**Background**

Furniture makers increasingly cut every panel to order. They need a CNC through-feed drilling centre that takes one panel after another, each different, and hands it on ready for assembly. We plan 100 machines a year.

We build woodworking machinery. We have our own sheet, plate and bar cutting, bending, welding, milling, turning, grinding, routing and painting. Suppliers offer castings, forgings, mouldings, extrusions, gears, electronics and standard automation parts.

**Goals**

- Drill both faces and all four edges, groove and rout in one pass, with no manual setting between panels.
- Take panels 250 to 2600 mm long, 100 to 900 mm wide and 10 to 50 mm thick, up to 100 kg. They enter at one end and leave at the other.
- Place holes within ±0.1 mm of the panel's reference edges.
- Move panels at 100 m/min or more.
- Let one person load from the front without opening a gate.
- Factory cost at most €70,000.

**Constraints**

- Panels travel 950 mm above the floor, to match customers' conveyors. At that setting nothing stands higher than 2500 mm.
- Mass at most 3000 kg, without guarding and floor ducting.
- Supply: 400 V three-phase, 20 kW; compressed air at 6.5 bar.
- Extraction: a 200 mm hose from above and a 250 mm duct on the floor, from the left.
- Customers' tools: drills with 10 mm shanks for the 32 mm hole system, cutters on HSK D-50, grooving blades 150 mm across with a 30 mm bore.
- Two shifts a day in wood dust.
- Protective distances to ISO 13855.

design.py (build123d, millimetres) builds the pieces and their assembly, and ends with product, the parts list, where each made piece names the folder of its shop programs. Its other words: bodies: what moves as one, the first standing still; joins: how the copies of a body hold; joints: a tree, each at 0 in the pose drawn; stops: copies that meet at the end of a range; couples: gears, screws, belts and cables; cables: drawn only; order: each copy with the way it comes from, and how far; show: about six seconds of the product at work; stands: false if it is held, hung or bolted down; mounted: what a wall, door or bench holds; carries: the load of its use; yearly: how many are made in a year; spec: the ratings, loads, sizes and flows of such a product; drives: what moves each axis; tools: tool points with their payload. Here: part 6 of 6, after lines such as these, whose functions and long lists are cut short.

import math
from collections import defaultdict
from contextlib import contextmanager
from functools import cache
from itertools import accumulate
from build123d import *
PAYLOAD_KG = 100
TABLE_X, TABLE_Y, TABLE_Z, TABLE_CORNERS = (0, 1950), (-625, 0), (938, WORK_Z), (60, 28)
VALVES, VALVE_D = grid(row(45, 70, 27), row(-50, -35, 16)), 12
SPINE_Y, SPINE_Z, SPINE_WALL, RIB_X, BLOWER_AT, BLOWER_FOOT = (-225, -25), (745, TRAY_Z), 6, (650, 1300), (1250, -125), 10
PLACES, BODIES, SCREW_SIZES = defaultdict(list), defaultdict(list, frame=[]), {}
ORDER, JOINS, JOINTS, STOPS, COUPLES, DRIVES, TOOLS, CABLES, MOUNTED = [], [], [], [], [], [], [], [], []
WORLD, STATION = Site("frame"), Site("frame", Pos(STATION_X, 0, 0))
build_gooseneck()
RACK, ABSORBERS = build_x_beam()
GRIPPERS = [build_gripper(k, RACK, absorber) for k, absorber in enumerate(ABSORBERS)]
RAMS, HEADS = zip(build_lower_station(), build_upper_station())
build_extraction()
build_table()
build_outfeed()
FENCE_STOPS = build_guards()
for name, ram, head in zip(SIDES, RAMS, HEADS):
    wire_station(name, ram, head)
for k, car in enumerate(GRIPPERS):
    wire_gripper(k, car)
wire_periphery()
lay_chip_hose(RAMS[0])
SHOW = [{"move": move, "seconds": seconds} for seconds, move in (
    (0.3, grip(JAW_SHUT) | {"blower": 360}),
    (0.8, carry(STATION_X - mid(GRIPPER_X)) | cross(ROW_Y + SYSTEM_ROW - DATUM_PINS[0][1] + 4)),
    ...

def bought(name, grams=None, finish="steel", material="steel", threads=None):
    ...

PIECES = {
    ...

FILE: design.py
    "Pipe bend": bought("galvanised extraction bend 125, 90 degrees, with socket", 550, "zinc steel"),
    "Floor clip": bought("pipe clip 125 with foot", 350, "zinc steel"),
}
for name, piece in PIECES.items():
    if "folder" in piece and not piece["folder"]:
        piece["folder"] = name.lower().replace(" ", "_")

product = {
    "name": "CNC through-feed panel drilling centre",
    "yearly": 100,
    "pieces": {**PIECES, **{name: {"bought": standard} for name, standard in SCREW_SIZES.items()}},
    "bodies": BODIES, "joins": JOINS, "joints": JOINTS, "stops": STOPS, "couples": COUPLES, "drives": DRIVES, "tools": TOOLS, "order": ORDER,
    # The cabinet stands apart, outside the mats. Its cables end at three 40 A connectors on the column: upper station, lower station and beam.
    # 400 V three-phase, 20 kW, 35 A, through a main switch and 40 A fuses. Each drive and motor has its own breaker there.
    # A 10 mm2 earth wire goes to the lug in the column, and each motor cable has an earth core, which earths the link that carries the motor:
    #   X1, X2    0.75 kW, 5 A peak    servo drives 1, 2    4 x 1.5 and an encoder cable, through the lower bed and each X chain
    #   Y, two    1.5 kW, 10 A peak    servo drives 3, 4    4 x 1.5 with a brake pair, and an encoder cable, inside the column
    #   Z, two    1.5 kW, 10 A peak    servo drives 5, 6    4 x 1.5 with a brake pair, and an encoder cable, through each Y chain
    #   outfeed   1.5 kW, 10 A peak    servo drive 7        4 x 1.5 with the encoder's pair, along the back of the beam
    #   drills    2.2 kW, 4.7 A        a braking starter each, behind the safety relay's two contactors; 4 x 1.5, through the Y chain and over the head
    #   routers   3.5 kW, 9 A          an inverter each, with a braking resistor; 4 x 1.5, the same way; each spindle has its fan on its shaft
    #   saws      1.7 kW, 4 A          the same inverters   4 x 1.5, the same way, by a changeover contactor
    #   blower    1.1 kW, 2.7 A        a contactor of its own, which the mats don't open; 4 x 1.5, along the back of the beam
    # 48 V, 12 A, from the cabinet's supply: four presser cylinders of 2.7 A with their brakes and encoders, on one cable 2 x 2.5 with bus and torque-off pairs, through the upper Y chain
    # 24 V, 10 A, from the cabinet's supply, each branch fused:
    #   Y and Z brakes, 0.8 A each: brake outputs of drives 3 to 6, in the motor cables
    #   valve boards, 0.7 A each, fused 1.5 A: one signal cable with RS-485; five drivers switch the valves of quills and tool slides, and two inputs read the slides' end switches
    #   sensor boxes, 0.2 A each: one signal cable through each X chain, for jaw valve, limit switch and, on X1, thickness gauge
    #   edge sensor, 0.03 A: a lead along the back of the beam, to the latch inputs of drives 1 and 2
    #   pressure switch and dump valve: an input of the controller and an output of the safety relay, by one lead inside the column
    # 5 V, 30 mA, from each valve board's regulator, for its logic. The servo drives feed their encoders, which also give each axis its soft limits.
    # Drives 1 to 4 have safety-rated monitoring of speed and position, which brakes X and Y before their stops. The controller keeps X to 5 m/s2 with a full panel.
    # Air at 6.5 to 7.5 bar, from the regulator: one hose to each head and to each gripper. Check valves hold jaws and tool slides when it is dumped.
    # The mats, in series, open both channels of the safety relay. The drives then brake their axes under power, in 0.4 s at most, and the spindles in 1 s (stop category 1).
    # After that time the relay takes the torque off, the Y, Z and presser brakes fall in, the X motors' windings are shorted, and the valve boards lose their 24 V.
    # The blower runs on, for loading. The relay also feeds the jaw valves' high stage: with someone on a mat the jaws close at 0.4 bar, 110 N.
    # The three stop buttons, in series, do the same, and also stop the blower and dump the air. Each jaw has a release by hand. Only a button on the cabinet resets the relay.
    "cables": CABLES,
    "stands": False, "mounted": MOUNTED,  # on floor anchors, which the site supplies and which are left off
    "show": SHOW,
    "carries": [{"on": ["Table top-1"], "newtons": 10 * PAYLOAD_KG}],
    "spec": {"grams": 3_000_000, "size": [None, None, 2500], "volts": 400, "watts": 20000,
             "flows": [{"of": "air", "bar": 0.015, "in": [*BLOWER_AT, SPINE_Z[0] - 10], "out": [*VALVES[-1], TABLE_Z[0] - 5], "bore": 25}]},
}
